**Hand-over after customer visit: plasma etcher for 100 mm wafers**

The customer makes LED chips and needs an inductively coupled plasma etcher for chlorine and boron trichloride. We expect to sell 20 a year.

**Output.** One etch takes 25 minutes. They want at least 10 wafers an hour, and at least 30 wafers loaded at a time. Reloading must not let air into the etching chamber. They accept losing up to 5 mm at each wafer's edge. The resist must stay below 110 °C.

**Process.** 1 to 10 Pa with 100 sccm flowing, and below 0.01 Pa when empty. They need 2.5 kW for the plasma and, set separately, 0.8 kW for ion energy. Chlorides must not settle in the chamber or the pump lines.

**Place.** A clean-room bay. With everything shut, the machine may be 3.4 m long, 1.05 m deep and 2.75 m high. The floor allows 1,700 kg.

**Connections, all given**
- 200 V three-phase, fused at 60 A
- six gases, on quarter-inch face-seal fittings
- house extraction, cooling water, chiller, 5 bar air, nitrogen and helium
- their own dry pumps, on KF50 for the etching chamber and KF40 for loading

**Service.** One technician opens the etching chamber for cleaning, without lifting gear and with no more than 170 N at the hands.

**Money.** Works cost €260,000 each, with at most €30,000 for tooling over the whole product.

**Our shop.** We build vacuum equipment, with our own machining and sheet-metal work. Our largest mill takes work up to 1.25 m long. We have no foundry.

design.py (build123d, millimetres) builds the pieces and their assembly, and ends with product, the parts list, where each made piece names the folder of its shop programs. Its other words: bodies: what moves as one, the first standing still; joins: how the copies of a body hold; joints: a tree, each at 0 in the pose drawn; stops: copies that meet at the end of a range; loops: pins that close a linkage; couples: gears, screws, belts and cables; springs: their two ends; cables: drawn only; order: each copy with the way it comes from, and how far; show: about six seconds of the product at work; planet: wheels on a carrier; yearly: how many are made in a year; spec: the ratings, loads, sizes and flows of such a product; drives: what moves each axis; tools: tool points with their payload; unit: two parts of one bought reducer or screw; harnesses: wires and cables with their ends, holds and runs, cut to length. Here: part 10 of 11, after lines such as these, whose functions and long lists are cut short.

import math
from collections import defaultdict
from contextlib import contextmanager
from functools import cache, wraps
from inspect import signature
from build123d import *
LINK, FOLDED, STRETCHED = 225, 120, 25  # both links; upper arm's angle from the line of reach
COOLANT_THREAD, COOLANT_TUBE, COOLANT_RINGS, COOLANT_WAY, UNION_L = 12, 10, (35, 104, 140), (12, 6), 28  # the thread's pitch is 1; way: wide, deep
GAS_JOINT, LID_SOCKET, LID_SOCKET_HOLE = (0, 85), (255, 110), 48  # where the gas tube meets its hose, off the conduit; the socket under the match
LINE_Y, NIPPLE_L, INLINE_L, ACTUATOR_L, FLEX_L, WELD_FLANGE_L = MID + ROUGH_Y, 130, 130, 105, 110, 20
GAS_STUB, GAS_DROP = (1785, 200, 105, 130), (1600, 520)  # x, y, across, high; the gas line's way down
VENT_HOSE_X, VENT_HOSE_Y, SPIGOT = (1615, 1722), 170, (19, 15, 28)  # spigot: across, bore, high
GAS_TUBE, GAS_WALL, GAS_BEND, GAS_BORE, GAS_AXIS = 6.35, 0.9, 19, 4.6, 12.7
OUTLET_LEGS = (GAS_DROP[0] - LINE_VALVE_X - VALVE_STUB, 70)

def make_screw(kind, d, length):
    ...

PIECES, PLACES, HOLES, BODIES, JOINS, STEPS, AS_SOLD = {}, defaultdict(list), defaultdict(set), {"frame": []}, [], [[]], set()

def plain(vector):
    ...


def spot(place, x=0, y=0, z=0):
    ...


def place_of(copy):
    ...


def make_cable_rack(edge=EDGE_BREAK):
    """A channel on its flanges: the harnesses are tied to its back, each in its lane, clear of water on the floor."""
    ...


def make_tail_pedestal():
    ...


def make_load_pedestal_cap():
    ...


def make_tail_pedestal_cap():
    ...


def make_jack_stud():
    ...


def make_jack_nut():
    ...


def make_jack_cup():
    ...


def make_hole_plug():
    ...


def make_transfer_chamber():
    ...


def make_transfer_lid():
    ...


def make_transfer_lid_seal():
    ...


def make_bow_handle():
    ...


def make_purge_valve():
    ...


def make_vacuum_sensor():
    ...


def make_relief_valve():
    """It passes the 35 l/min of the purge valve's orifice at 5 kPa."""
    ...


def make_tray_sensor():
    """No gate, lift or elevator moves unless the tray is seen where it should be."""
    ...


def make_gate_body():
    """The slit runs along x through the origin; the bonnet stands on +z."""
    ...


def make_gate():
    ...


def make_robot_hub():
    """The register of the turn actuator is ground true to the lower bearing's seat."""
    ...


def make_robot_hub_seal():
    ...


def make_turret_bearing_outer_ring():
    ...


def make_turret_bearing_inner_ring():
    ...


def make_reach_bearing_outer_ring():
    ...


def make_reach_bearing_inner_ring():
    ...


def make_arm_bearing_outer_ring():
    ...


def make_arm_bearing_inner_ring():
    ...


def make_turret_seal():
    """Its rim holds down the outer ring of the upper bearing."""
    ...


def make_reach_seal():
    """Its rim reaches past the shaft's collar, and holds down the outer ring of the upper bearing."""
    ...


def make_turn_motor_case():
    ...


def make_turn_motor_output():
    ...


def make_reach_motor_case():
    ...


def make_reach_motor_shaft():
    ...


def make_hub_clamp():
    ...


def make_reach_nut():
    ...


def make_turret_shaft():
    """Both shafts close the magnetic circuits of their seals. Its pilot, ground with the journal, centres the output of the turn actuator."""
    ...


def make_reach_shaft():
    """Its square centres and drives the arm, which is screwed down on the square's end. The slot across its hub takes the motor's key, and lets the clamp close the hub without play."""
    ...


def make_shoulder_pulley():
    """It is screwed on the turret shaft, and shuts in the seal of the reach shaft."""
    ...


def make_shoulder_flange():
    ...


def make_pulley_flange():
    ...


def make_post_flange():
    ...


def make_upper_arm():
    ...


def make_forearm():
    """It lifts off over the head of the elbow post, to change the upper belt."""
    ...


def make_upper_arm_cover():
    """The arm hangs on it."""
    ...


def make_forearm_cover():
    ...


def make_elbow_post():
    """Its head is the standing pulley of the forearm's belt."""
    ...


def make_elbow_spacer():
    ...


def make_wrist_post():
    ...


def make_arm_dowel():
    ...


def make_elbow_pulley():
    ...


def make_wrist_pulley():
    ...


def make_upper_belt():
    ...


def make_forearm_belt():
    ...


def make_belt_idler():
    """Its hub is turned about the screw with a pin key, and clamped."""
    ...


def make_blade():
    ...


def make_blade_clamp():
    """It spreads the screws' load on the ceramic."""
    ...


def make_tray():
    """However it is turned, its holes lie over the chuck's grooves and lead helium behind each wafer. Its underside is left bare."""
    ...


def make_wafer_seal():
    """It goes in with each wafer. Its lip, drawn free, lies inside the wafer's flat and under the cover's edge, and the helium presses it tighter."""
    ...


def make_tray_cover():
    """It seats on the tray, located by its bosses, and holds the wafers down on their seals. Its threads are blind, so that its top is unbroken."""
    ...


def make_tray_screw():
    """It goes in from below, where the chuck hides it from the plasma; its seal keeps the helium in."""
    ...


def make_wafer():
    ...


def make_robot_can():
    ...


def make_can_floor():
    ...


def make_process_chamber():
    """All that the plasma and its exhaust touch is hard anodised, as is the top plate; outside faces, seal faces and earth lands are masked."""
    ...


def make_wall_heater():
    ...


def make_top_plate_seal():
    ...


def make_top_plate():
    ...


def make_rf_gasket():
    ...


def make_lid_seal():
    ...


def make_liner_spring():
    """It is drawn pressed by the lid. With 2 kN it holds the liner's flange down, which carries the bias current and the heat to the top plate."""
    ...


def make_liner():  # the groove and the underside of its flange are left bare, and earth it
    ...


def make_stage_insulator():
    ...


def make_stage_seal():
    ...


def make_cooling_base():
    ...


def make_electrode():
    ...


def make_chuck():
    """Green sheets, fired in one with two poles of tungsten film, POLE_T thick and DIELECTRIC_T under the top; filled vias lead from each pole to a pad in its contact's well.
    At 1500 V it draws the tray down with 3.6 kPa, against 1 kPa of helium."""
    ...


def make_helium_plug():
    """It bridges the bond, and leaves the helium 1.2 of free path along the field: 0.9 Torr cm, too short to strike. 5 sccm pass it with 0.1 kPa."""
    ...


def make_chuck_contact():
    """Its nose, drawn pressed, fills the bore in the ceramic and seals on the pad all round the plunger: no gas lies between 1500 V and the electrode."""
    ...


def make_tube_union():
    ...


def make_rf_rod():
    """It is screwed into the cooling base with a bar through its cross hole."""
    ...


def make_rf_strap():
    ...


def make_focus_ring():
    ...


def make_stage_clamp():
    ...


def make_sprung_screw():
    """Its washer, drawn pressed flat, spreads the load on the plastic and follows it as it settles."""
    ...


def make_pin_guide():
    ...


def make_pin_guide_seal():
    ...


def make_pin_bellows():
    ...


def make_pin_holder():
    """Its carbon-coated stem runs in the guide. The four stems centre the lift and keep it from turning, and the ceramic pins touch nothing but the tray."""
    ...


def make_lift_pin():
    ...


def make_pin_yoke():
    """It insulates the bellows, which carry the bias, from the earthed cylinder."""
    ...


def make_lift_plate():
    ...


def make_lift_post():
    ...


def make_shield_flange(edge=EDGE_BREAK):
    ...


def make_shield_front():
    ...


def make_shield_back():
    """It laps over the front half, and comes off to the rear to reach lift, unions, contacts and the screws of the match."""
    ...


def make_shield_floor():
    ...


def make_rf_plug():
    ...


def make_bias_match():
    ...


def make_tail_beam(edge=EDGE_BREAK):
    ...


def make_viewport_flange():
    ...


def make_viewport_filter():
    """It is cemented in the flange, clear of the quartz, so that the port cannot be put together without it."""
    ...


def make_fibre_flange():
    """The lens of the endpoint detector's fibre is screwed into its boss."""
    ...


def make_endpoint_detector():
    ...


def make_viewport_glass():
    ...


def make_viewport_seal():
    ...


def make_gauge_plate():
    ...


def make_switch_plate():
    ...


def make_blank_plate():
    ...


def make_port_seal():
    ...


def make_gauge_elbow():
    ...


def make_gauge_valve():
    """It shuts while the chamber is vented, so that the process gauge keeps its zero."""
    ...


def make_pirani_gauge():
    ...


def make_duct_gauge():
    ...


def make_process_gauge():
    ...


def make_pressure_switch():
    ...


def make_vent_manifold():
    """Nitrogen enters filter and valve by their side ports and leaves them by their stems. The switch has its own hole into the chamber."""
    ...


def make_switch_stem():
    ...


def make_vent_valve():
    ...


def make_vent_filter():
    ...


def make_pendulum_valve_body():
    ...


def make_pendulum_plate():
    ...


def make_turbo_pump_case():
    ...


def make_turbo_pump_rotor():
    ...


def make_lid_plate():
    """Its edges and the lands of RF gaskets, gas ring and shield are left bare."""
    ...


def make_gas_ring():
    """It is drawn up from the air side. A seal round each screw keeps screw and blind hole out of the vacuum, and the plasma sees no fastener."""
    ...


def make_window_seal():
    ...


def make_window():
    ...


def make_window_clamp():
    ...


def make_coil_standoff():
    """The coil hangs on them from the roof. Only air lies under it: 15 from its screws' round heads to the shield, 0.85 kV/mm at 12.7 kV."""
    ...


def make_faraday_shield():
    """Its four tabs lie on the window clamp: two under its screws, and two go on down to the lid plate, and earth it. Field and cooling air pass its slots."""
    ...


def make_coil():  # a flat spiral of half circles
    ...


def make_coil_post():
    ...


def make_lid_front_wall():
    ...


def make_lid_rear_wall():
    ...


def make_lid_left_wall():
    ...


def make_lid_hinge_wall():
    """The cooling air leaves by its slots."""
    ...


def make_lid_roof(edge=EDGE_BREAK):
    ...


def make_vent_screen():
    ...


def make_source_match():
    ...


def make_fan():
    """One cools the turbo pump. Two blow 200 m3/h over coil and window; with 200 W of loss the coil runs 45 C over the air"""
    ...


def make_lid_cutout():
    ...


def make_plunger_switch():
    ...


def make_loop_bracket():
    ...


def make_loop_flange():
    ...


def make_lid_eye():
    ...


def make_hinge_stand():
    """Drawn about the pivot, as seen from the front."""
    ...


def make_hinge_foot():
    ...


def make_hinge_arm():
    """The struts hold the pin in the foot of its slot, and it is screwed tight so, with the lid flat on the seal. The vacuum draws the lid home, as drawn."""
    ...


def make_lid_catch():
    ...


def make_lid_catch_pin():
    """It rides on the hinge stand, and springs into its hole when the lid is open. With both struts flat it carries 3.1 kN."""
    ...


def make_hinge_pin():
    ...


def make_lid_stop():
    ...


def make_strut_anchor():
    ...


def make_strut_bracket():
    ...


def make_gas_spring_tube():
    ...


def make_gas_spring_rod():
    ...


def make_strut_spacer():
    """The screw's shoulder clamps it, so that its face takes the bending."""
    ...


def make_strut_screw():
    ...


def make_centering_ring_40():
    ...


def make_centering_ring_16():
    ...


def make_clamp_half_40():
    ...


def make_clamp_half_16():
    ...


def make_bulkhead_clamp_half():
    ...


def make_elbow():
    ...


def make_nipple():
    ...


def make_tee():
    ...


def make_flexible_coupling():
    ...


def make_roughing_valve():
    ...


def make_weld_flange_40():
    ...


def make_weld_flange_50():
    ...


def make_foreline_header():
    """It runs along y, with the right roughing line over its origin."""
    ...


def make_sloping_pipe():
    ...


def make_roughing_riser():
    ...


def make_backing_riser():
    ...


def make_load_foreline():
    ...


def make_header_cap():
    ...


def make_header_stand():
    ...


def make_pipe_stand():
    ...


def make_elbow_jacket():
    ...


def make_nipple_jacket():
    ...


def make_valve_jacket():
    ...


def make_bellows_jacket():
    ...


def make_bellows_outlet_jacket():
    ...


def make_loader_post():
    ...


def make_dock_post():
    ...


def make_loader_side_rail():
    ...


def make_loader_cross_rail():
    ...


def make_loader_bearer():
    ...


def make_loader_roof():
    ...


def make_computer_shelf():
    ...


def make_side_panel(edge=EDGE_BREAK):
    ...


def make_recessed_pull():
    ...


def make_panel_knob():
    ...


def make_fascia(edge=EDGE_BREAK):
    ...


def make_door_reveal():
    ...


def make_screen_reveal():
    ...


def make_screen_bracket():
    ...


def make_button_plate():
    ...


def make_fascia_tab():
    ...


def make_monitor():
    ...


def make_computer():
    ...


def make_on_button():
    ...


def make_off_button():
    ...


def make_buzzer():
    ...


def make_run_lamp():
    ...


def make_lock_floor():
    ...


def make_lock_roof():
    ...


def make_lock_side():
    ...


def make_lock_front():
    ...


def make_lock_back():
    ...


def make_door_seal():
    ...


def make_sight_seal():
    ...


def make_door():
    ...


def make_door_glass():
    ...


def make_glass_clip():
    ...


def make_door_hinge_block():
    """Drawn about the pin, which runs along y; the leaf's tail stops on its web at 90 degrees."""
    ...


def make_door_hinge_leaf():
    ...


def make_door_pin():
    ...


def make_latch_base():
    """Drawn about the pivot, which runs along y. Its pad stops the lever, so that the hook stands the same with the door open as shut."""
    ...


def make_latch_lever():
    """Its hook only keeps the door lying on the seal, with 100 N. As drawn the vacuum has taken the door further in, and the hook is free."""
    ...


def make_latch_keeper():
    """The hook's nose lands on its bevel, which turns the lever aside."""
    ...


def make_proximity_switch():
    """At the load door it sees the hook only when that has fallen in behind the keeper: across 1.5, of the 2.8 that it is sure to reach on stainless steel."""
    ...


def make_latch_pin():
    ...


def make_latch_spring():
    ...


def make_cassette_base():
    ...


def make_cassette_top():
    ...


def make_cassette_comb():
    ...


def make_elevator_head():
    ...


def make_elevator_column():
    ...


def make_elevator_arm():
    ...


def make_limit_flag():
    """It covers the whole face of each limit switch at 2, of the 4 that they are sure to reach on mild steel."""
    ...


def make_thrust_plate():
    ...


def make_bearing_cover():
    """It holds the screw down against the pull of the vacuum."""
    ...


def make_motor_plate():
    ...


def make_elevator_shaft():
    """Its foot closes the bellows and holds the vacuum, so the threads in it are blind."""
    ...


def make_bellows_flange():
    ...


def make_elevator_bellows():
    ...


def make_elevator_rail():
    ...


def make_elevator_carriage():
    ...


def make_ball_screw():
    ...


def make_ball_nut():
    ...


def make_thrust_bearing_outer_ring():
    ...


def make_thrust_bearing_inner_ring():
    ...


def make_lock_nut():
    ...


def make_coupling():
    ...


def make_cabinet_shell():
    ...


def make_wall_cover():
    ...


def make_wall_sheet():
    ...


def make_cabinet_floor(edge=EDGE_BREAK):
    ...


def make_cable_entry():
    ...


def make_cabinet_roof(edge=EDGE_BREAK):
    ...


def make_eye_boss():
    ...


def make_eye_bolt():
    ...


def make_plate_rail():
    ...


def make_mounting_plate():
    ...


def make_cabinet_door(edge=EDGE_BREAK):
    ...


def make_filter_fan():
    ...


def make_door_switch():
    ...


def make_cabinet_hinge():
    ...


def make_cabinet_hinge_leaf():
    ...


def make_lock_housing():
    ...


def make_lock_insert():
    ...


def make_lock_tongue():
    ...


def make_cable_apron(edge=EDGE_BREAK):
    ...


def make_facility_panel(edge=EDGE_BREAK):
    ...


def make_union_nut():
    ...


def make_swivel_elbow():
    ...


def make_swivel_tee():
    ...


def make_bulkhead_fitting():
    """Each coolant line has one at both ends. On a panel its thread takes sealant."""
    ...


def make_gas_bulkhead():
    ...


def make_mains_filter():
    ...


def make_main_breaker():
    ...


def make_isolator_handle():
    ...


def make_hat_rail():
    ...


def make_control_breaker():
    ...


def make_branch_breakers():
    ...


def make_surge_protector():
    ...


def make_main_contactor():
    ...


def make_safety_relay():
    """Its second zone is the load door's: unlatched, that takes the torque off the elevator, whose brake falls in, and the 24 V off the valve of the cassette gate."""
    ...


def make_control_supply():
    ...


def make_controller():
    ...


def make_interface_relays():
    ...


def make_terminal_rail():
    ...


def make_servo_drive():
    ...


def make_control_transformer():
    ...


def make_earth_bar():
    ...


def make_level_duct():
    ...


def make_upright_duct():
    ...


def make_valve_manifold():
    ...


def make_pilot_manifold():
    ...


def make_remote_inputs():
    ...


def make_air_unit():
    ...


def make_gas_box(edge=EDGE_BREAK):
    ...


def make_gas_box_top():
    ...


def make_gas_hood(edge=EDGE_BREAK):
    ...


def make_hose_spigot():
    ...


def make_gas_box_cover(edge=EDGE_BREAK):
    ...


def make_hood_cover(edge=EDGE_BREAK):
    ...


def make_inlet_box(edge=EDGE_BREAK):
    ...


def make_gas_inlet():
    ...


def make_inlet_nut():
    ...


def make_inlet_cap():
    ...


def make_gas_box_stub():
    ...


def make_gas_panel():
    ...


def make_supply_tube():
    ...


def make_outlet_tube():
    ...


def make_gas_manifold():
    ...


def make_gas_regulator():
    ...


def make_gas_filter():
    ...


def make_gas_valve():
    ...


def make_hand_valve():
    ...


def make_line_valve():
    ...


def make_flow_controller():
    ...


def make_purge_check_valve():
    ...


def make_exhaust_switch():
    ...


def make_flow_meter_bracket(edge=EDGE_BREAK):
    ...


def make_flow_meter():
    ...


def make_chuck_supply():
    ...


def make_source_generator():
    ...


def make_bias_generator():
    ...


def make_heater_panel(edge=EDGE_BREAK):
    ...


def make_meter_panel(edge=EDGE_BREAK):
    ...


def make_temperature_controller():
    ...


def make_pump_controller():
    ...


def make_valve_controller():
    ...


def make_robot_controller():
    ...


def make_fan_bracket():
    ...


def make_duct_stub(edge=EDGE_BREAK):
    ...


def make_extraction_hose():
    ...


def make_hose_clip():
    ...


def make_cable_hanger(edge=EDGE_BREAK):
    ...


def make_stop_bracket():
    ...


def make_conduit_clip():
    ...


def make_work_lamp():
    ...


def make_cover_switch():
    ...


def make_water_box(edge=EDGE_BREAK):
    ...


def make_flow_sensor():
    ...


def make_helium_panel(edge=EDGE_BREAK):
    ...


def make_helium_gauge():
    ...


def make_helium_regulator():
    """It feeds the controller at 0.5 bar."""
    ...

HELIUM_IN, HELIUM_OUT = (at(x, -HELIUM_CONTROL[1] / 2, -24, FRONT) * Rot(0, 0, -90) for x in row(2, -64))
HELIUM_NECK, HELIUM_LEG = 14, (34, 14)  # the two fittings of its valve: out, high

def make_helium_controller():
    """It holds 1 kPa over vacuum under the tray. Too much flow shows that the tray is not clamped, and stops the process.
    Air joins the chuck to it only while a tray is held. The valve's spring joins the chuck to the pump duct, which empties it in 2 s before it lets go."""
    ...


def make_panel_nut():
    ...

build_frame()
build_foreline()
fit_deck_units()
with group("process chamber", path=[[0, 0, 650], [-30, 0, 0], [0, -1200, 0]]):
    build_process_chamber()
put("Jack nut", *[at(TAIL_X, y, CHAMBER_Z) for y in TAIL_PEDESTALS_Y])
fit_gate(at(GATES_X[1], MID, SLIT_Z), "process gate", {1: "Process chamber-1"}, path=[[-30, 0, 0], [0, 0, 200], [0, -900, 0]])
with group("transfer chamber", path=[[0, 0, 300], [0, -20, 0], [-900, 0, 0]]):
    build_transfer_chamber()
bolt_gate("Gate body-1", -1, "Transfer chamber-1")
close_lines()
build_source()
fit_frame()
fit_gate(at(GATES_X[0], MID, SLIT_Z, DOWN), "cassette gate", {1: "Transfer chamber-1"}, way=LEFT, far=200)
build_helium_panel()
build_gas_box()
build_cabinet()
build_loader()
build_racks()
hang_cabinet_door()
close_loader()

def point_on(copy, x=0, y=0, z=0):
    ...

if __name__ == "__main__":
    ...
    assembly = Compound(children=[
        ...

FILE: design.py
        *[place * make_tail_pedestal() for place in PLACES["Tail pedestal"]],  # Tail pedestal
        *[place * make_load_pedestal_cap() for place in PLACES["Load pedestal cap"]],  # Load pedestal cap
        *[place * make_tail_pedestal_cap() for place in PLACES["Tail pedestal cap"]],  # Tail pedestal cap
        *[place * make_jack_stud() for place in PLACES["Jack stud"]],  # Jack stud
        *[place * make_jack_nut() for place in PLACES["Jack nut"]],  # Jack nut
        *[place * make_jack_cup() for place in PLACES["Jack cup"]],  # Jack cup
        *[place * make_hole_plug() for place in PLACES["Hole plug"]],  # Hole plug
        *[place * make_cable_rack() for place in PLACES["Cable rack"]],  # Cable rack
        *[place * make_transfer_chamber() for place in PLACES["Transfer chamber"]],  # Transfer chamber
        *[place * make_transfer_lid() for place in PLACES["Transfer lid"]],  # Transfer lid
        *[place * make_transfer_lid_seal() for place in PLACES["Transfer lid seal"]],  # Transfer lid seal
        *[place * make_bow_handle() for place in PLACES["Bow handle"]],  # Bow handle
        *[place * make_purge_valve() for place in PLACES["Purge valve"]],  # Purge valve
        *[place * make_vacuum_sensor() for place in PLACES["Vacuum sensor"]],  # Vacuum sensor
        *[place * make_relief_valve() for place in PLACES["Relief valve"]],  # Relief valve
        *[place * make_tray_sensor() for place in PLACES["Tray sensor"]],  # Tray sensor
        *[place * make_gate_body() for place in PLACES["Gate body"]],  # Gate body
        *[place * make_gate() for place in PLACES["Gate"]],  # Gate
        *[place * make_robot_hub() for place in PLACES["Robot hub"]],  # Robot hub
        *[place * make_robot_hub_seal() for place in PLACES["Robot hub seal"]],  # Robot hub seal
        *[place * make_turret_bearing_outer_ring() for place in PLACES["Turret bearing outer ring"]],  # Turret bearing outer ring
        *[place * make_turret_bearing_inner_ring() for place in PLACES["Turret bearing inner ring"]],  # Turret bearing inner ring
        *[place * make_reach_bearing_outer_ring() for place in PLACES["Reach bearing outer ring"]],  # Reach bearing outer ring
        *[place * make_reach_bearing_inner_ring() for place in PLACES["Reach bearing inner ring"]],  # Reach bearing inner ring
        *[place * make_arm_bearing_outer_ring() for place in PLACES["Arm bearing outer ring"]],  # Arm bearing outer ring
        *[place * make_arm_bearing_inner_ring() for place in PLACES["Arm bearing inner ring"]],  # Arm bearing inner ring
        *[place * make_turret_seal() for place in PLACES["Turret seal"]],  # Turret seal
        *[place * make_reach_seal() for place in PLACES["Reach seal"]],  # Reach seal
        *[place * make_turn_motor_case() for place in PLACES["Turn motor case"]],  # Turn motor case
        *[place * make_turn_motor_output() for place in PLACES["Turn motor output"]],  # Turn motor output
        *[place * make_reach_motor_case() for place in PLACES["Reach motor case"]],  # Reach motor case
        *[place * make_reach_motor_shaft() for place in PLACES["Reach motor shaft"]],  # Reach motor shaft
        *[place * make_hub_clamp() for place in PLACES["Hub clamp"]],  # Hub clamp
        *[place * make_reach_nut() for place in PLACES["Reach nut"]],  # Reach nut
        *[place * make_turret_shaft() for place in PLACES["Turret shaft"]],  # Turret shaft
        *[place * make_reach_shaft() for place in PLACES["Reach shaft"]],  # Reach shaft
        *[place * make_shoulder_pulley() for place in PLACES["Shoulder pulley"]],  # Shoulder pulley
        *[place * make_shoulder_flange() for place in PLACES["Shoulder flange"]],  # Shoulder flange
        *[place * make_pulley_flange() for place in PLACES["Pulley flange"]],  # Pulley flange
        *[place * make_post_flange() for place in PLACES["Post flange"]],  # Post flange
        *[place * make_upper_arm() for place in PLACES["Upper arm"]],  # Upper arm
        *[place * make_forearm() for place in PLACES["Forearm"]],  # Forearm
        *[place * make_upper_arm_cover() for place in PLACES["Upper arm cover"]],  # Upper arm cover
        *[place * make_forearm_cover() for place in PLACES["Forearm cover"]],  # Forearm cover
        *[place * make_elbow_post() for place in PLACES["Elbow post"]],  # Elbow post
        *[place * make_elbow_spacer() for place in PLACES["Elbow spacer"]],  # Elbow spacer
        *[place * make_wrist_post() for place in PLACES["Wrist post"]],  # Wrist post
        *[place * make_arm_dowel() for place in PLACES["Arm dowel"]],  # Arm dowel
        *[place * make_elbow_pulley() for place in PLACES["Elbow pulley"]],  # Elbow pulley
        *[place * make_wrist_pulley() for place in PLACES["Wrist pulley"]],  # Wrist pulley
        *[place * make_upper_belt() for place in PLACES["Upper belt"]],  # Upper belt
        *[place * make_forearm_belt() for place in PLACES["Forearm belt"]],  # Forearm belt
        *[place * make_belt_idler() for place in PLACES["Belt idler"]],  # Belt idler
        *[place * make_blade() for place in PLACES["Blade"]],  # Blade
        *[place * make_blade_clamp() for place in PLACES["Blade clamp"]],  # Blade clamp
        *[place * make_tray() for place in PLACES["Tray"]],  # Tray
        *[place * make_tray_cover() for place in PLACES["Tray cover"]],  # Tray cover
        *[place * make_wafer_seal() for place in PLACES["Wafer seal"]],  # Wafer seal
        *[place * make_tray_screw() for place in PLACES["Tray screw M3x5"]],  # Tray screw M3x5
        *[place * make_wafer() for place in PLACES["Wafer"]],  # Wafer
        *[place * make_robot_can() for place in PLACES["Robot can"]],  # Robot can
        *[place * make_can_floor() for place in PLACES["Can floor"]],  # Can floor
        *[place * make_process_chamber() for place in PLACES["Process chamber"]],  # Process chamber
        *[place * make_wall_heater() for place in PLACES["Wall heater"]],  # Wall heater
        *[place * make_top_plate_seal() for place in PLACES["Top plate seal"]],  # Top plate seal
        *[place * make_top_plate() for place in PLACES["Top plate"]],  # Top plate
        *[place * make_rf_gasket() for place in PLACES["RF gasket"]],  # RF gasket
        *[place * make_lid_seal() for place in PLACES["Lid seal"]],  # Lid seal
        *[place * make_liner_spring() for place in PLACES["Liner spring"]],  # Liner spring
        *[place * make_liner() for place in PLACES["Liner"]],  # Liner
        *[place * make_stage_insulator() for place in PLACES["Stage insulator"]],  # Stage insulator
        *[place * make_stage_seal() for place in PLACES["Stage seal"]],  # Stage seal
        *[place * make_cooling_base() for place in PLACES["Cooling base"]],  # Cooling base
        *[place * make_electrode() for place in PLACES["Electrode"]],  # Electrode
        *[place * make_chuck() for place in PLACES["Chuck"]],  # Chuck
        *[place * make_helium_plug() for place in PLACES["Helium plug"]],  # Helium plug

        *[place * make_chuck_contact() for place in PLACES["Chuck contact"]],  # Chuck contact
        *[place * make_tube_union() for place in PLACES["Tube union"]],  # Tube union
        *[place * make_rf_rod() for place in PLACES["RF rod"]],  # RF rod
        *[place * make_rf_strap() for place in PLACES["RF strap"]],  # RF strap
        *[place * make_focus_ring() for place in PLACES["Focus ring"]],  # Focus ring
        *[place * make_stage_clamp() for place in PLACES["Stage clamp"]],  # Stage clamp
        *[place * make_sprung_screw() for place in PLACES["Sprung screw M8x25"]],  # Sprung screw M8x25
        *[place * make_pin_guide() for place in PLACES["Pin guide"]],  # Pin guide
        *[place * make_pin_guide_seal() for place in PLACES["Pin guide seal"]],  # Pin guide seal
        *[place * make_pin_bellows() for place in PLACES["Pin bellows"]],  # Pin bellows
        *[place * make_pin_holder() for place in PLACES["Pin holder"]],  # Pin holder
        *[place * make_lift_pin() for place in PLACES["Lift pin"]],  # Lift pin
        *[place * make_pin_yoke() for place in PLACES["Pin yoke"]],  # Pin yoke
        *[place * make_lift_plate() for place in PLACES["Lift plate"]],  # Lift plate
        *[place * make_lift_post() for place in PLACES["Lift post"]],  # Lift post
        *[place * make_shield_flange() for place in PLACES["Shield flange"]],  # Shield flange
        *[place * make_shield_front() for place in PLACES["Shield front"]],  # Shield front
        *[place * make_shield_back() for place in PLACES["Shield back"]],  # Shield back
        *[place * make_shield_floor() for place in PLACES["Shield floor"]],  # Shield floor
        *[place * make_bias_match() for place in PLACES["Bias match"]],  # Bias match
        *[place * make_tail_beam() for place in PLACES["Tail beam"]],  # Tail beam
        *[place * make_viewport_flange() for place in PLACES["Viewport flange"]],  # Viewport flange
        *[place * make_viewport_filter() for place in PLACES["Viewport filter"]],  # Viewport filter
        *[place * make_fibre_flange() for place in PLACES["Fibre flange"]],  # Fibre flange
        *[place * make_endpoint_detector() for place in PLACES["Endpoint detector"]],  # Endpoint detector
        *[place * make_viewport_glass() for place in PLACES["Viewport glass"]],  # Viewport glass
        *[place * make_viewport_seal() for place in PLACES["Viewport seal"]],  # Viewport seal
        *[place * make_gauge_plate() for place in PLACES["Gauge plate"]],  # Gauge plate
        *[place * make_switch_plate() for place in PLACES["Switch plate"]],  # Switch plate
        *[place * make_blank_plate() for place in PLACES["Blank plate"]],  # Blank plate
        *[place * make_port_seal() for place in PLACES["Port seal"]],  # Port seal
        *[place * make_gauge_elbow() for place in PLACES["Gauge elbow"]],  # Gauge elbow
        *[place * make_gauge_valve() for place in PLACES["Gauge valve"]],  # Gauge valve
        *[place * make_pirani_gauge() for place in PLACES["Pirani gauge"]],  # Pirani gauge
        *[place * make_duct_gauge() for place in PLACES["Duct gauge"]],  # Duct gauge
        *[place * make_process_gauge() for place in PLACES["Process gauge"]],  # Process gauge
        *[place * make_pressure_switch() for place in PLACES["Pressure switch"]],  # Pressure switch
        *[place * make_vent_manifold() for place in PLACES["Vent manifold"]],  # Vent manifold
        *[place * make_switch_stem() for place in PLACES["Switch stem"]],  # Switch stem
        *[place * make_vent_valve() for place in PLACES["Vent valve"]],  # Vent valve
        *[place * make_vent_filter() for place in PLACES["Vent filter"]],  # Vent filter
        *[place * make_pendulum_valve_body() for place in PLACES["Pendulum valve body"]],  # Pendulum valve body
        *[place * make_pendulum_plate() for place in PLACES["Pendulum plate"]],  # Pendulum plate
        *[place * make_turbo_pump_case() for place in PLACES["Turbo pump case"]],  # Turbo pump case
        *[place * make_turbo_pump_rotor() for place in PLACES["Turbo pump rotor"]],  # Turbo pump rotor
        *[place * make_lid_plate() for place in PLACES["Lid plate"]],  # Lid plate
        *[place * make_gas_ring() for place in PLACES["Gas ring"]],  # Gas ring
        *[place * make_window_seal() for place in PLACES["Window seal"]],  # Window seal
        *[place * make_window() for place in PLACES["Window"]],  # Window
        *[place * make_window_clamp() for place in PLACES["Window clamp"]],  # Window clamp
        *[place * make_coil_standoff() for place in PLACES["Coil standoff"]],  # Coil standoff
        *[place * make_faraday_shield() for place in PLACES["Faraday shield"]],  # Faraday shield
        *[place * make_coil() for place in PLACES["Coil"]],  # Coil
        *[place * make_coil_post() for place in PLACES["Coil post"]],  # Coil post
        *[place * make_lid_front_wall() for place in PLACES["Lid front wall"]],  # Lid front wall
        *[place * make_lid_rear_wall() for place in PLACES["Lid rear wall"]],  # Lid rear wall
        *[place * make_lid_left_wall() for place in PLACES["Lid left wall"]],  # Lid left wall
        *[place * make_lid_hinge_wall() for place in PLACES["Lid hinge wall"]],  # Lid hinge wall
        *[place * make_lid_roof() for place in PLACES["Lid roof"]],  # Lid roof
        *[place * make_vent_screen() for place in PLACES["Vent screen"]],  # Vent screen
        *[place * make_source_match() for place in PLACES["Source match"]],  # Source match
        *[place * make_fan() for place in PLACES["Fan"]],  # Fan
        *[place * make_lid_cutout() for place in PLACES["Lid cut-out"]],  # Lid cut-out
        *[place * make_plunger_switch() for place in PLACES["Plunger switch"]],  # Plunger switch
        *[place * make_loop_bracket() for place in PLACES["Loop bracket"]],  # Loop bracket
        *[place * make_loop_flange() for place in PLACES["Loop flange"]],  # Loop flange
        *[place * make_lid_eye() for place in PLACES["Lid eye"]],  # Lid eye
        *[place * make_hinge_stand() for place in PLACES["Hinge stand"]],  # Hinge stand
        *[place * make_hinge_foot() for place in PLACES["Hinge foot"]],  # Hinge foot
        *[place * make_hinge_arm() for place in PLACES["Hinge arm"]],  # Hinge arm
        *[place * make_lid_catch() for place in PLACES["Lid catch"]],  # Lid catch
        *[place * make_lid_catch_pin() for place in PLACES["Lid catch pin"]],  # Lid catch pin
        *[place * make_hinge_pin() for place in PLACES["Hinge pin"]],  # Hinge pin
        *[place * make_lid_stop() for place in PLACES["Lid stop"]],  # Lid stop
        *[place * make_strut_anchor() for place in PLACES["Strut anchor"]],  # Strut anchor
        *[place * make_strut_bracket() for place in PLACES["Strut bracket"]],  # Strut bracket
        *[place * make_gas_spring_tube() for place in PLACES["Gas spring tube"]],  # Gas spring tube
        *[place * make_gas_spring_rod() for place in PLACES["Gas spring rod"]],  # Gas spring rod
        *[place * make_strut_spacer() for place in PLACES["Strut spacer"]],  # Strut spacer
        *[place * make_strut_screw() for place in PLACES["Strut screw"]],  # Strut screw
        *[place * make_centering_ring_40() for place in PLACES["Centering ring 40"]],  # Centering ring 40
        *[place * make_centering_ring_16() for place in PLACES["Centering ring 16"]],  # Centering ring 16
        *[place * make_clamp_half_40() for place in PLACES["Clamp half 40"]],  # Clamp half 40
        *[place * make_clamp_half_16() for place in PLACES["Clamp half 16"]],  # Clamp half 16
        *[place * make_bulkhead_clamp_half() for place in PLACES["Bulkhead clamp half"]],  # Bulkhead clamp half
        *[place * make_elbow() for place in PLACES["Elbow"]],  # Elbow
        *[place * make_nipple() for place in PLACES["Nipple"]],  # Nipple
        *[place * make_tee() for place in PLACES["Tee"]],  # Tee
        *[place * make_flexible_coupling() for place in PLACES["Flexible coupling"]],  # Flexible coupling
        *[place * make_roughing_valve() for place in PLACES["Roughing valve"]],  # Roughing valve
        *[place * make_weld_flange_40() for place in PLACES["Weld flange 40"]],  # Weld flange 40
        *[place * make_weld_flange_50() for place in PLACES["Weld flange 50"]],  # Weld flange 50
        *[place * make_foreline_header() for place in PLACES["Foreline header"]],  # Foreline header
        *[place * make_sloping_pipe() for place in PLACES["Sloping pipe"]],  # Sloping pipe
        *[place * make_roughing_riser() for place in PLACES["Roughing riser"]],  # Roughing riser
        *[place * make_backing_riser() for place in PLACES["Backing riser"]],  # Backing riser
        *[place * make_load_foreline() for place in PLACES["Load foreline"]],  # Load foreline
        *[place * make_header_cap() for place in PLACES["Header cap"]],  # Header cap
        *[place * make_header_stand() for place in PLACES["Header stand"]],  # Header stand
        *[place * make_pipe_stand() for place in PLACES["Pipe stand"]],  # Pipe stand
        *[place * make_elbow_jacket() for place in PLACES["Elbow jacket"]],  # Elbow jacket
        *[place * make_nipple_jacket() for place in PLACES["Nipple jacket"]],  # Nipple jacket
        *[place * make_valve_jacket() for place in PLACES["Valve jacket"]],  # Valve jacket
        *[place * make_bellows_jacket() for place in PLACES["Bellows jacket"]],  # Bellows jacket
        *[place * make_bellows_outlet_jacket() for place in PLACES["Bellows outlet jacket"]],  # Bellows outlet jacket
        *[place * make_loader_post() for place in PLACES["Loader post"]],  # Loader post
        *[place * make_dock_post() for place in PLACES["Dock post"]],  # Dock post
        *[place * make_loader_side_rail() for place in PLACES["Loader side rail"]],  # Loader side rail
        *[place * make_loader_cross_rail() for place in PLACES["Loader cross rail"]],  # Loader cross rail
        *[place * make_loader_bearer() for place in PLACES["Loader bearer"]],  # Loader bearer
        *[place * make_loader_roof() for place in PLACES["Loader roof"]],  # Loader roof
        *[place * make_computer_shelf() for place in PLACES["Computer shelf"]],  # Computer shelf
        *[place * make_side_panel() for place in PLACES["Side panel"]],  # Side panel
        *[place * make_recessed_pull() for place in PLACES["Recessed pull"]],  # Recessed pull
        *[place * make_panel_knob() for place in PLACES["Panel knob"]],  # Panel knob
        *[place * make_fascia() for place in PLACES["Fascia"]],  # Fascia
        *[place * make_door_reveal() for place in PLACES["Door reveal"]],  # Door reveal
        *[place * make_screen_reveal() for place in PLACES["Screen reveal"]],  # Screen reveal
        *[place * make_screen_bracket() for place in PLACES["Screen bracket"]],  # Screen bracket
        *[place * make_button_plate() for place in PLACES["Button plate"]],  # Button plate
        *[place * make_fascia_tab() for place in PLACES["Fascia tab"]],  # Fascia tab
        *[place * make_monitor() for place in PLACES["Monitor"]],  # Monitor
        *[place * make_computer() for place in PLACES["Computer"]],  # Computer
        *[place * make_on_button() for place in PLACES["On button"]],  # On button
        *[place * make_off_button() for place in PLACES["Off button"]],  # Off button
        *[place * make_buzzer() for place in PLACES["Buzzer"]],  # Buzzer
        *[place * make_run_lamp() for place in PLACES["Run lamp"]],  # Run lamp
        *[place * make_lock_floor() for place in PLACES["Lock floor"]],  # Lock floor
        *[place * make_lock_roof() for place in PLACES["Lock roof"]],  # Lock roof
        *[place * make_lock_side() for place in PLACES["Lock side"]],  # Lock side
        *[place * make_lock_front() for place in PLACES["Lock front"]],  # Lock front
        *[place * make_lock_back() for place in PLACES["Lock back"]],  # Lock back
        *[place * make_door_seal() for place in PLACES["Door seal"]],  # Door seal
        *[place * make_sight_seal() for place in PLACES["Sight seal"]],  # Sight seal
        *[place * make_door() for place in PLACES["Door"]],  # Door
        *[place * make_door_glass() for place in PLACES["Door glass"]],  # Door glass
        *[place * make_glass_clip() for place in PLACES["Glass clip"]],  # Glass clip
        *[place * make_door_hinge_block() for place in PLACES["Door hinge block"]],  # Door hinge block
        *[place * make_door_hinge_leaf() for place in PLACES["Door hinge leaf"]],  # Door hinge leaf
        *[place * make_door_pin() for place in PLACES["Door pin"]],  # Door pin
        *[place * make_latch_base() for place in PLACES["Latch base"]],  # Latch base
        *[place * make_latch_lever() for place in PLACES["Latch lever"]],  # Latch lever
        *[place * make_latch_keeper() for place in PLACES["Latch keeper"]],  # Latch keeper
        *[place * make_proximity_switch() for place in PLACES["Proximity switch"]],  # Proximity switch
        *[place * make_latch_pin() for place in PLACES["Latch pin"]],  # Latch pin
        *[place * make_latch_spring() for place in PLACES["Latch spring"]],  # Latch spring
        *[place * make_cassette_base() for place in PLACES["Cassette base"]],  # Cassette base
        *[place * make_cassette_top() for place in PLACES["Cassette top"]],  # Cassette top
        *[place * make_cassette_comb() for place in PLACES["Cassette comb"]],  # Cassette comb
        *[place * make_elevator_head() for place in PLACES["Elevator head"]],  # Elevator head
        *[place * make_elevator_column() for place in PLACES["Elevator column"]],  # Elevator column
        *[place * make_elevator_arm() for place in PLACES["Elevator arm"]],  # Elevator arm
        *[place * make_limit_flag() for place in PLACES["Limit flag"]],  # Limit flag
        *[place * make_thrust_plate() for place in PLACES["Thrust plate"]],  # Thrust plate
        *[place * make_bearing_cover() for place in PLACES["Bearing cover"]],  # Bearing cover
        *[place * make_motor_plate() for place in PLACES["Motor plate"]],  # Motor plate
        *[place * make_elevator_shaft() for place in PLACES["Elevator shaft"]],  # Elevator shaft
        *[place * make_bellows_flange() for place in PLACES["Bellows flange"]],  # Bellows flange
        *[place * make_elevator_bellows() for place in PLACES["Elevator bellows"]],  # Elevator bellows
        *[place * make_elevator_rail() for place in PLACES["Elevator rail"]],  # Elevator rail
        *[place * make_elevator_carriage() for place in PLACES["Elevator carriage"]],  # Elevator carriage
        *[place * make_ball_screw() for place in PLACES["Ball screw"]],  # Ball screw
        *[place * make_ball_nut() for place in PLACES["Ball nut"]],  # Ball nut
        *[place * make_thrust_bearing_outer_ring() for place in PLACES["Thrust bearing outer ring"]],  # Thrust bearing outer ring
        *[place * make_thrust_bearing_inner_ring() for place in PLACES["Thrust bearing inner ring"]],  # Thrust bearing inner ring
        *[place * make_lock_nut() for place in PLACES["Lock nut"]],  # Lock nut
        *[place * make_coupling() for place in PLACES["Coupling"]],  # Coupling
        *[place * make_cabinet_shell() for place in PLACES["Cabinet shell"]],  # Cabinet shell
        *[place * make_wall_cover() for place in PLACES["Wall cover"]],  # Wall cover
        *[place * make_wall_sheet() for place in PLACES["Wall sheet"]],  # Wall sheet
        *[place * make_cabinet_floor() for place in PLACES["Cabinet floor"]],  # Cabinet floor
        *[place * make_cable_entry() for place in PLACES["Cable entry"]],  # Cable entry
        *[place * make_cabinet_roof() for place in PLACES["Cabinet roof"]],  # Cabinet roof
        *[place * make_eye_boss() for place in PLACES["Eye boss"]],  # Eye boss
        *[place * make_eye_bolt() for place in PLACES["Eye bolt"]],  # Eye bolt
        *[place * make_plate_rail() for place in PLACES["Plate rail"]],  # Plate rail
        *[place * make_mounting_plate() for place in PLACES["Mounting plate"]],  # Mounting plate
        *[place * make_cabinet_door() for place in PLACES["Cabinet door"]],  # Cabinet door
        *[place * make_filter_fan() for place in PLACES["Filter fan"]],  # Filter fan
        *[place * make_door_switch() for place in PLACES["Door switch"]],  # Door switch
        *[place * make_cabinet_hinge() for place in PLACES["Cabinet hinge"]],  # Cabinet hinge
        *[place * make_cabinet_hinge_leaf() for place in PLACES["Cabinet hinge leaf"]],  # Cabinet hinge leaf
        *[place * make_lock_housing() for place in PLACES["Lock housing"]],  # Lock housing
        *[place * make_lock_insert() for place in PLACES["Lock insert"]],  # Lock insert
        *[place * make_lock_tongue() for place in PLACES["Lock tongue"]],  # Lock tongue
        *[place * make_cable_apron() for place in PLACES["Cable apron"]],  # Cable apron
        *[place * make_facility_panel() for place in PLACES["Facility panel"]],  # Facility panel
        *[place * make_union_nut() for place in PLACES["Union nut"]],  # Union nut
        *[place * make_swivel_elbow() for place in PLACES["Swivel elbow"]],  # Swivel elbow
        *[place * make_swivel_tee() for place in PLACES["Swivel tee"]],  # Swivel tee
        *[place * make_bulkhead_fitting() for place in PLACES["Bulkhead fitting"]],  # Bulkhead fitting
        *[place * make_gas_bulkhead() for place in PLACES["Gas bulkhead"]],  # Gas bulkhead
        *[place * make_mains_filter() for place in PLACES["Mains filter"]],  # Mains filter
        *[place * make_main_breaker() for place in PLACES["Main breaker"]],  # Main breaker
        *[place * make_isolator_handle() for place in PLACES["Isolator handle"]],  # Isolator handle
        *[place * make_hat_rail() for place in PLACES["Hat rail"]],  # Hat rail
        *[place * make_control_breaker() for place in PLACES["Control breaker"]],  # Control breaker
        *[place * make_branch_breakers() for place in PLACES["Branch breakers"]],  # Branch breakers
        *[place * make_surge_protector() for place in PLACES["Surge protector"]],  # Surge protector
        *[place * make_main_contactor() for place in PLACES["Main contactor"]],  # Main contactor
        *[place * make_safety_relay() for place in PLACES["Safety relay"]],  # Safety relay
        *[place * make_control_supply() for place in PLACES["Control supply"]],  # Control supply
        *[place * make_controller() for place in PLACES["Controller"]],  # Controller
        *[place * make_interface_relays() for place in PLACES["Interface relays"]],  # Interface relays
        *[place * make_terminal_rail() for place in PLACES["Terminal rail"]],  # Terminal rail
        *[place * make_servo_drive() for place in PLACES["Servo drive"]],  # Servo drive
        *[place * make_control_transformer() for place in PLACES["Control transformer"]],  # Control transformer
        *[place * make_earth_bar() for place in PLACES["Earth bar"]],  # Earth bar
        *[place * make_level_duct() for place in PLACES["Level duct"]],  # Level duct
        *[place * make_upright_duct() for place in PLACES["Upright duct"]],  # Upright duct
        *[place * make_valve_manifold() for place in PLACES["Valve manifold"]],  # Valve manifold
        *[place * make_pilot_manifold() for place in PLACES["Pilot manifold"]],  # Pilot manifold
        *[place * make_remote_inputs() for place in PLACES["Remote inputs"]],  # Remote inputs
        *[place * make_air_unit() for place in PLACES["Air unit"]],  # Air unit
        *[place * make_gas_box() for place in PLACES["Gas box"]],  # Gas box
        *[place * make_gas_box_top() for place in PLACES["Gas box top"]],  # Gas box top
        *[place * make_gas_hood() for place in PLACES["Gas hood"]],  # Gas hood
        *[place * make_hose_spigot() for place in PLACES["Hose spigot"]],  # Hose spigot
        *[place * make_gas_box_cover() for place in PLACES["Gas box cover"]],  # Gas box cover
        *[place * make_hood_cover() for place in PLACES["Hood cover"]],  # Hood cover
        *[place * make_inlet_box() for place in PLACES["Inlet box"]],  # Inlet box
        *[place * make_gas_inlet() for place in PLACES["Gas inlet"]],  # Gas inlet
        *[place * make_inlet_nut() for place in PLACES["Inlet nut"]],  # Inlet nut
        *[place * make_inlet_cap() for place in PLACES["Inlet cap"]],  # Inlet cap
        *[place * make_gas_box_stub() for place in PLACES["Gas box stub"]],  # Gas box stub
        *[place * make_gas_panel() for place in PLACES["Gas panel"]],  # Gas panel
        *[place * make_supply_tube() for place in PLACES["Supply tube"]],  # Supply tube
        *[place * make_outlet_tube() for place in PLACES["Outlet tube"]],  # Outlet tube
        *[place * make_gas_manifold() for place in PLACES["Gas manifold"]],  # Gas manifold
        *[place * make_gas_regulator() for place in PLACES["Gas regulator"]],  # Gas regulator
        *[place * make_gas_filter() for place in PLACES["Gas filter"]],  # Gas filter
        *[place * make_gas_valve() for place in PLACES["Gas valve"]],  # Gas valve
        *[place * make_hand_valve() for place in PLACES["Hand valve"]],  # Hand valve
        *[place * make_line_valve() for place in PLACES["Line valve"]],  # Line valve
        *[place * make_flow_controller() for place in PLACES["Flow controller"]],  # Flow controller
        *[place * make_purge_check_valve() for place in PLACES["Purge check valve"]],  # Purge check valve
        *[place * make_exhaust_switch() for place in PLACES["Exhaust switch"]],  # Exhaust switch
        *[place * make_flow_meter_bracket() for place in PLACES["Flow meter bracket"]],  # Flow meter bracket
        *[place * make_flow_meter() for place in PLACES["Flow meter"]],  # Flow meter
        *[place * make_chuck_supply() for place in PLACES["Chuck supply"]],  # Chuck supply
        *[place * make_source_generator() for place in PLACES["Source generator"]],  # Source generator
        *[place * make_bias_generator() for place in PLACES["Bias generator"]],  # Bias generator
        *[place * make_heater_panel() for place in PLACES["Heater panel"]],  # Heater panel
        *[place * make_meter_panel() for place in PLACES["Meter panel"]],  # Meter panel
        *[place * make_temperature_controller() for place in PLACES["Temperature controller"]],  # Temperature controller
        *[place * make_pump_controller() for place in PLACES["Pump controller"]],  # Pump controller
        *[place * make_valve_controller() for place in PLACES["Valve controller"]],  # Valve controller
        *[place * make_robot_controller() for place in PLACES["Robot controller"]],  # Robot controller
        *[place * make_fan_bracket() for place in PLACES["Fan bracket"]],  # Fan bracket
        *[place * make_duct_stub() for place in PLACES["Duct stub"]],  # Duct stub
        *[place * make_extraction_hose() for place in PLACES["Extraction hose"]],  # Extraction hose
        *[place * make_hose_clip() for place in PLACES["Hose clip"]],  # Hose clip
        *[place * make_cable_hanger() for place in PLACES["Cable hanger"]],  # Cable hanger
        *[place * make_stop_bracket() for place in PLACES["Stop bracket"]],  # Stop bracket
        *[place * make_rf_plug() for place in PLACES["RF plug"]],  # RF plug
        *[place * make_conduit_clip() for place in PLACES["Conduit clip"]],  # Conduit clip
        *[place * make_work_lamp() for place in PLACES["Work lamp"]],  # Work lamp
        *[place * make_cover_switch() for place in PLACES["Cover switch"]],  # Cover switch
        *[place * make_water_box() for place in PLACES["Water box"]],  # Water box
        *[place * make_flow_sensor() for place in PLACES["Flow sensor"]],  # Flow sensor
        *[place * make_helium_panel() for place in PLACES["Helium panel"]],  # Helium panel
        *[place * make_helium_gauge() for place in PLACES["Helium gauge"]],  # Helium gauge
        *[place * make_helium_regulator() for place in PLACES["Helium regulator"]],  # Helium regulator
        *[place * make_helium_controller() for place in PLACES["Helium controller"]],  # Helium controller
        *[place * make_panel_nut() for place in PLACES["Panel nut"]],  # Panel nut
        *[place * make_screw("Cap", 6, 10) for place in PLACES["Cap screw M6x10"]],  # Cap screw M6x10
        *[place * make_screw("Cap", 6, 16) for place in PLACES["Cap screw M6x16"]],  # Cap screw M6x16
        *[place * make_screw("Button", 5, 8) for place in PLACES["Button screw M5x8"]],  # Button screw M5x8
        *[place * make_screw("Button", 4, 8) for place in PLACES["Button screw M4x8"]],  # Button screw M4x8
        *[place * make_screw("Cap", 4, 20) for place in PLACES["Cap screw M4x20"]],  # Cap screw M4x20
        *[place * make_screw("Cap", 8, 140) for place in PLACES["Cap screw M8x140"]],  # Cap screw M8x140
        *[place * make_screw("Cap", 6, 22) for place in PLACES["Cap screw M6x22"]],  # Cap screw M6x22
        *[place * make_screw("Button", 4, 12) for place in PLACES["Button screw M4x12"]],  # Button screw M4x12
        *[place * make_screw("Cap", 5, 20) for place in PLACES["Cap screw M5x20"]],  # Cap screw M5x20
        *[place * make_screw("Cap", 8, 30) for place in PLACES["Cap screw M8x30"]],  # Cap screw M8x30
        *[place * make_screw("Cap", 5, 35) for place in PLACES["Cap screw M5x35"]],  # Cap screw M5x35
        *[place * make_screw("Cap", 6, 50) for place in PLACES["Cap screw M6x50"]],  # Cap screw M6x50
        *[place * make_screw("Hex", 10, 30) for place in PLACES["Hex screw M10x30"]],  # Hex screw M10x30
        *[place * make_screw("Hex", 8, 30) for place in PLACES["Hex screw M8x30"]],  # Hex screw M8x30
        *[place * make_screw("Button", 3, 10) for place in PLACES["Button screw M3x10"]],  # Button screw M3x10
        *[place * make_screw("Cap", 8, 14) for place in PLACES["Cap screw M8x14"]],  # Cap screw M8x14
    ])


def joint(name, kind, on, place, axis, limits=None, moves=None, **words):
    return {"name": name, "type": kind, "on": on, "moves": moves or name, "at": spot(place), "axis": axis, **({"range": limits} if limits else {}), **words}


def stops(name, limits, *pairs):
    return [{"joint": name, "at": limit, "between": pair} for limit, pair in zip(limits, pairs * 2)]


def line(d, finish, *points, bend=None):
    """A tube or hose along straights between points, bent as widely as they or bend allow; a fourth entry names the body that carries that point."""
    spots, bodies = [Vector(*p[:3]) for p in points], [(*p[3:], "frame")[0] for p in points]
    runs = [b - a for a, b in zip(spots, spots[1:])]
    room = [run.length * (0.9 if k in (0, len(runs) - 1) else 0.49) for k, run in enumerate(runs)]
    cuts = [0, *[min(room[k], room[k + 1], bend or max(80, 12 * d)) * (bodies[k] == bodies[k + 2]) for k in range(len(runs) - 1)], 0]
    through = []
    for k, run in enumerate(runs):
        way = run.normalized()
        if bodies[k] == bodies[k + 1]:  # between two bodies it hangs free
            through += [[bodies[k], plain(spots[k] + way * cuts[k]), plain(way)], [bodies[k + 1], plain(spots[k + 1] - way * cuts[k + 1]), plain(way)]]
    return {"d": d, "finish": finish, "through": through}

def from_helium_valve(x):
    return spot(place_of("Helium controller-1") * HELIUM_OUT, -x, 0, HELIUM_NECK + HELIUM_LEG[1])


PIPING = [  # bent to shape: the gas hood's vent, process gas on to the lid's hose, the cassette chamber's foreline, and the helium's way into the pump duct
    line(25, "white plastic", point_on("Hose spigot-1", z=3), *[(x, VENT_HOSE_Y, 2430) for x in VENT_HOSE_X], point_on("Hose spigot-2", z=3)),
    line(GAS_TUBE, "stainless", point_on("Outlet tube-1", OUTLET_LEGS[0], 0, OUTLET_LEGS[1]), (*GAS_DROP, 1800), (1925, 585, 1800), (1925, 585, 1170), *[point_on("Loop bracket-1", *GAS_JOINT, z) for z in (85, 0)]),
    line(44, "stainless", *[point_on(f"Weld flange 40-{k}", z=z) for k, z in ((7, WELD_FLANGE_L), (7, 100), (6, 380), (6, WELD_FLANGE_L))]),
    line(GAS_TUBE, "stainless", *[from_helium_valve(HELIUM_LEG[0] + out) for out in (-8, 30)], (1720, 790, 590), (1440, 790, 590), *[point_on("Tube union-1", z=z) for z in (200, UNION_L - 8)]),
]
STROKE, TRAY_KG = FOLDED - STRETCHED, 1.6
product = {
    "name": "ICP plasma etcher",
    "yearly": 20,
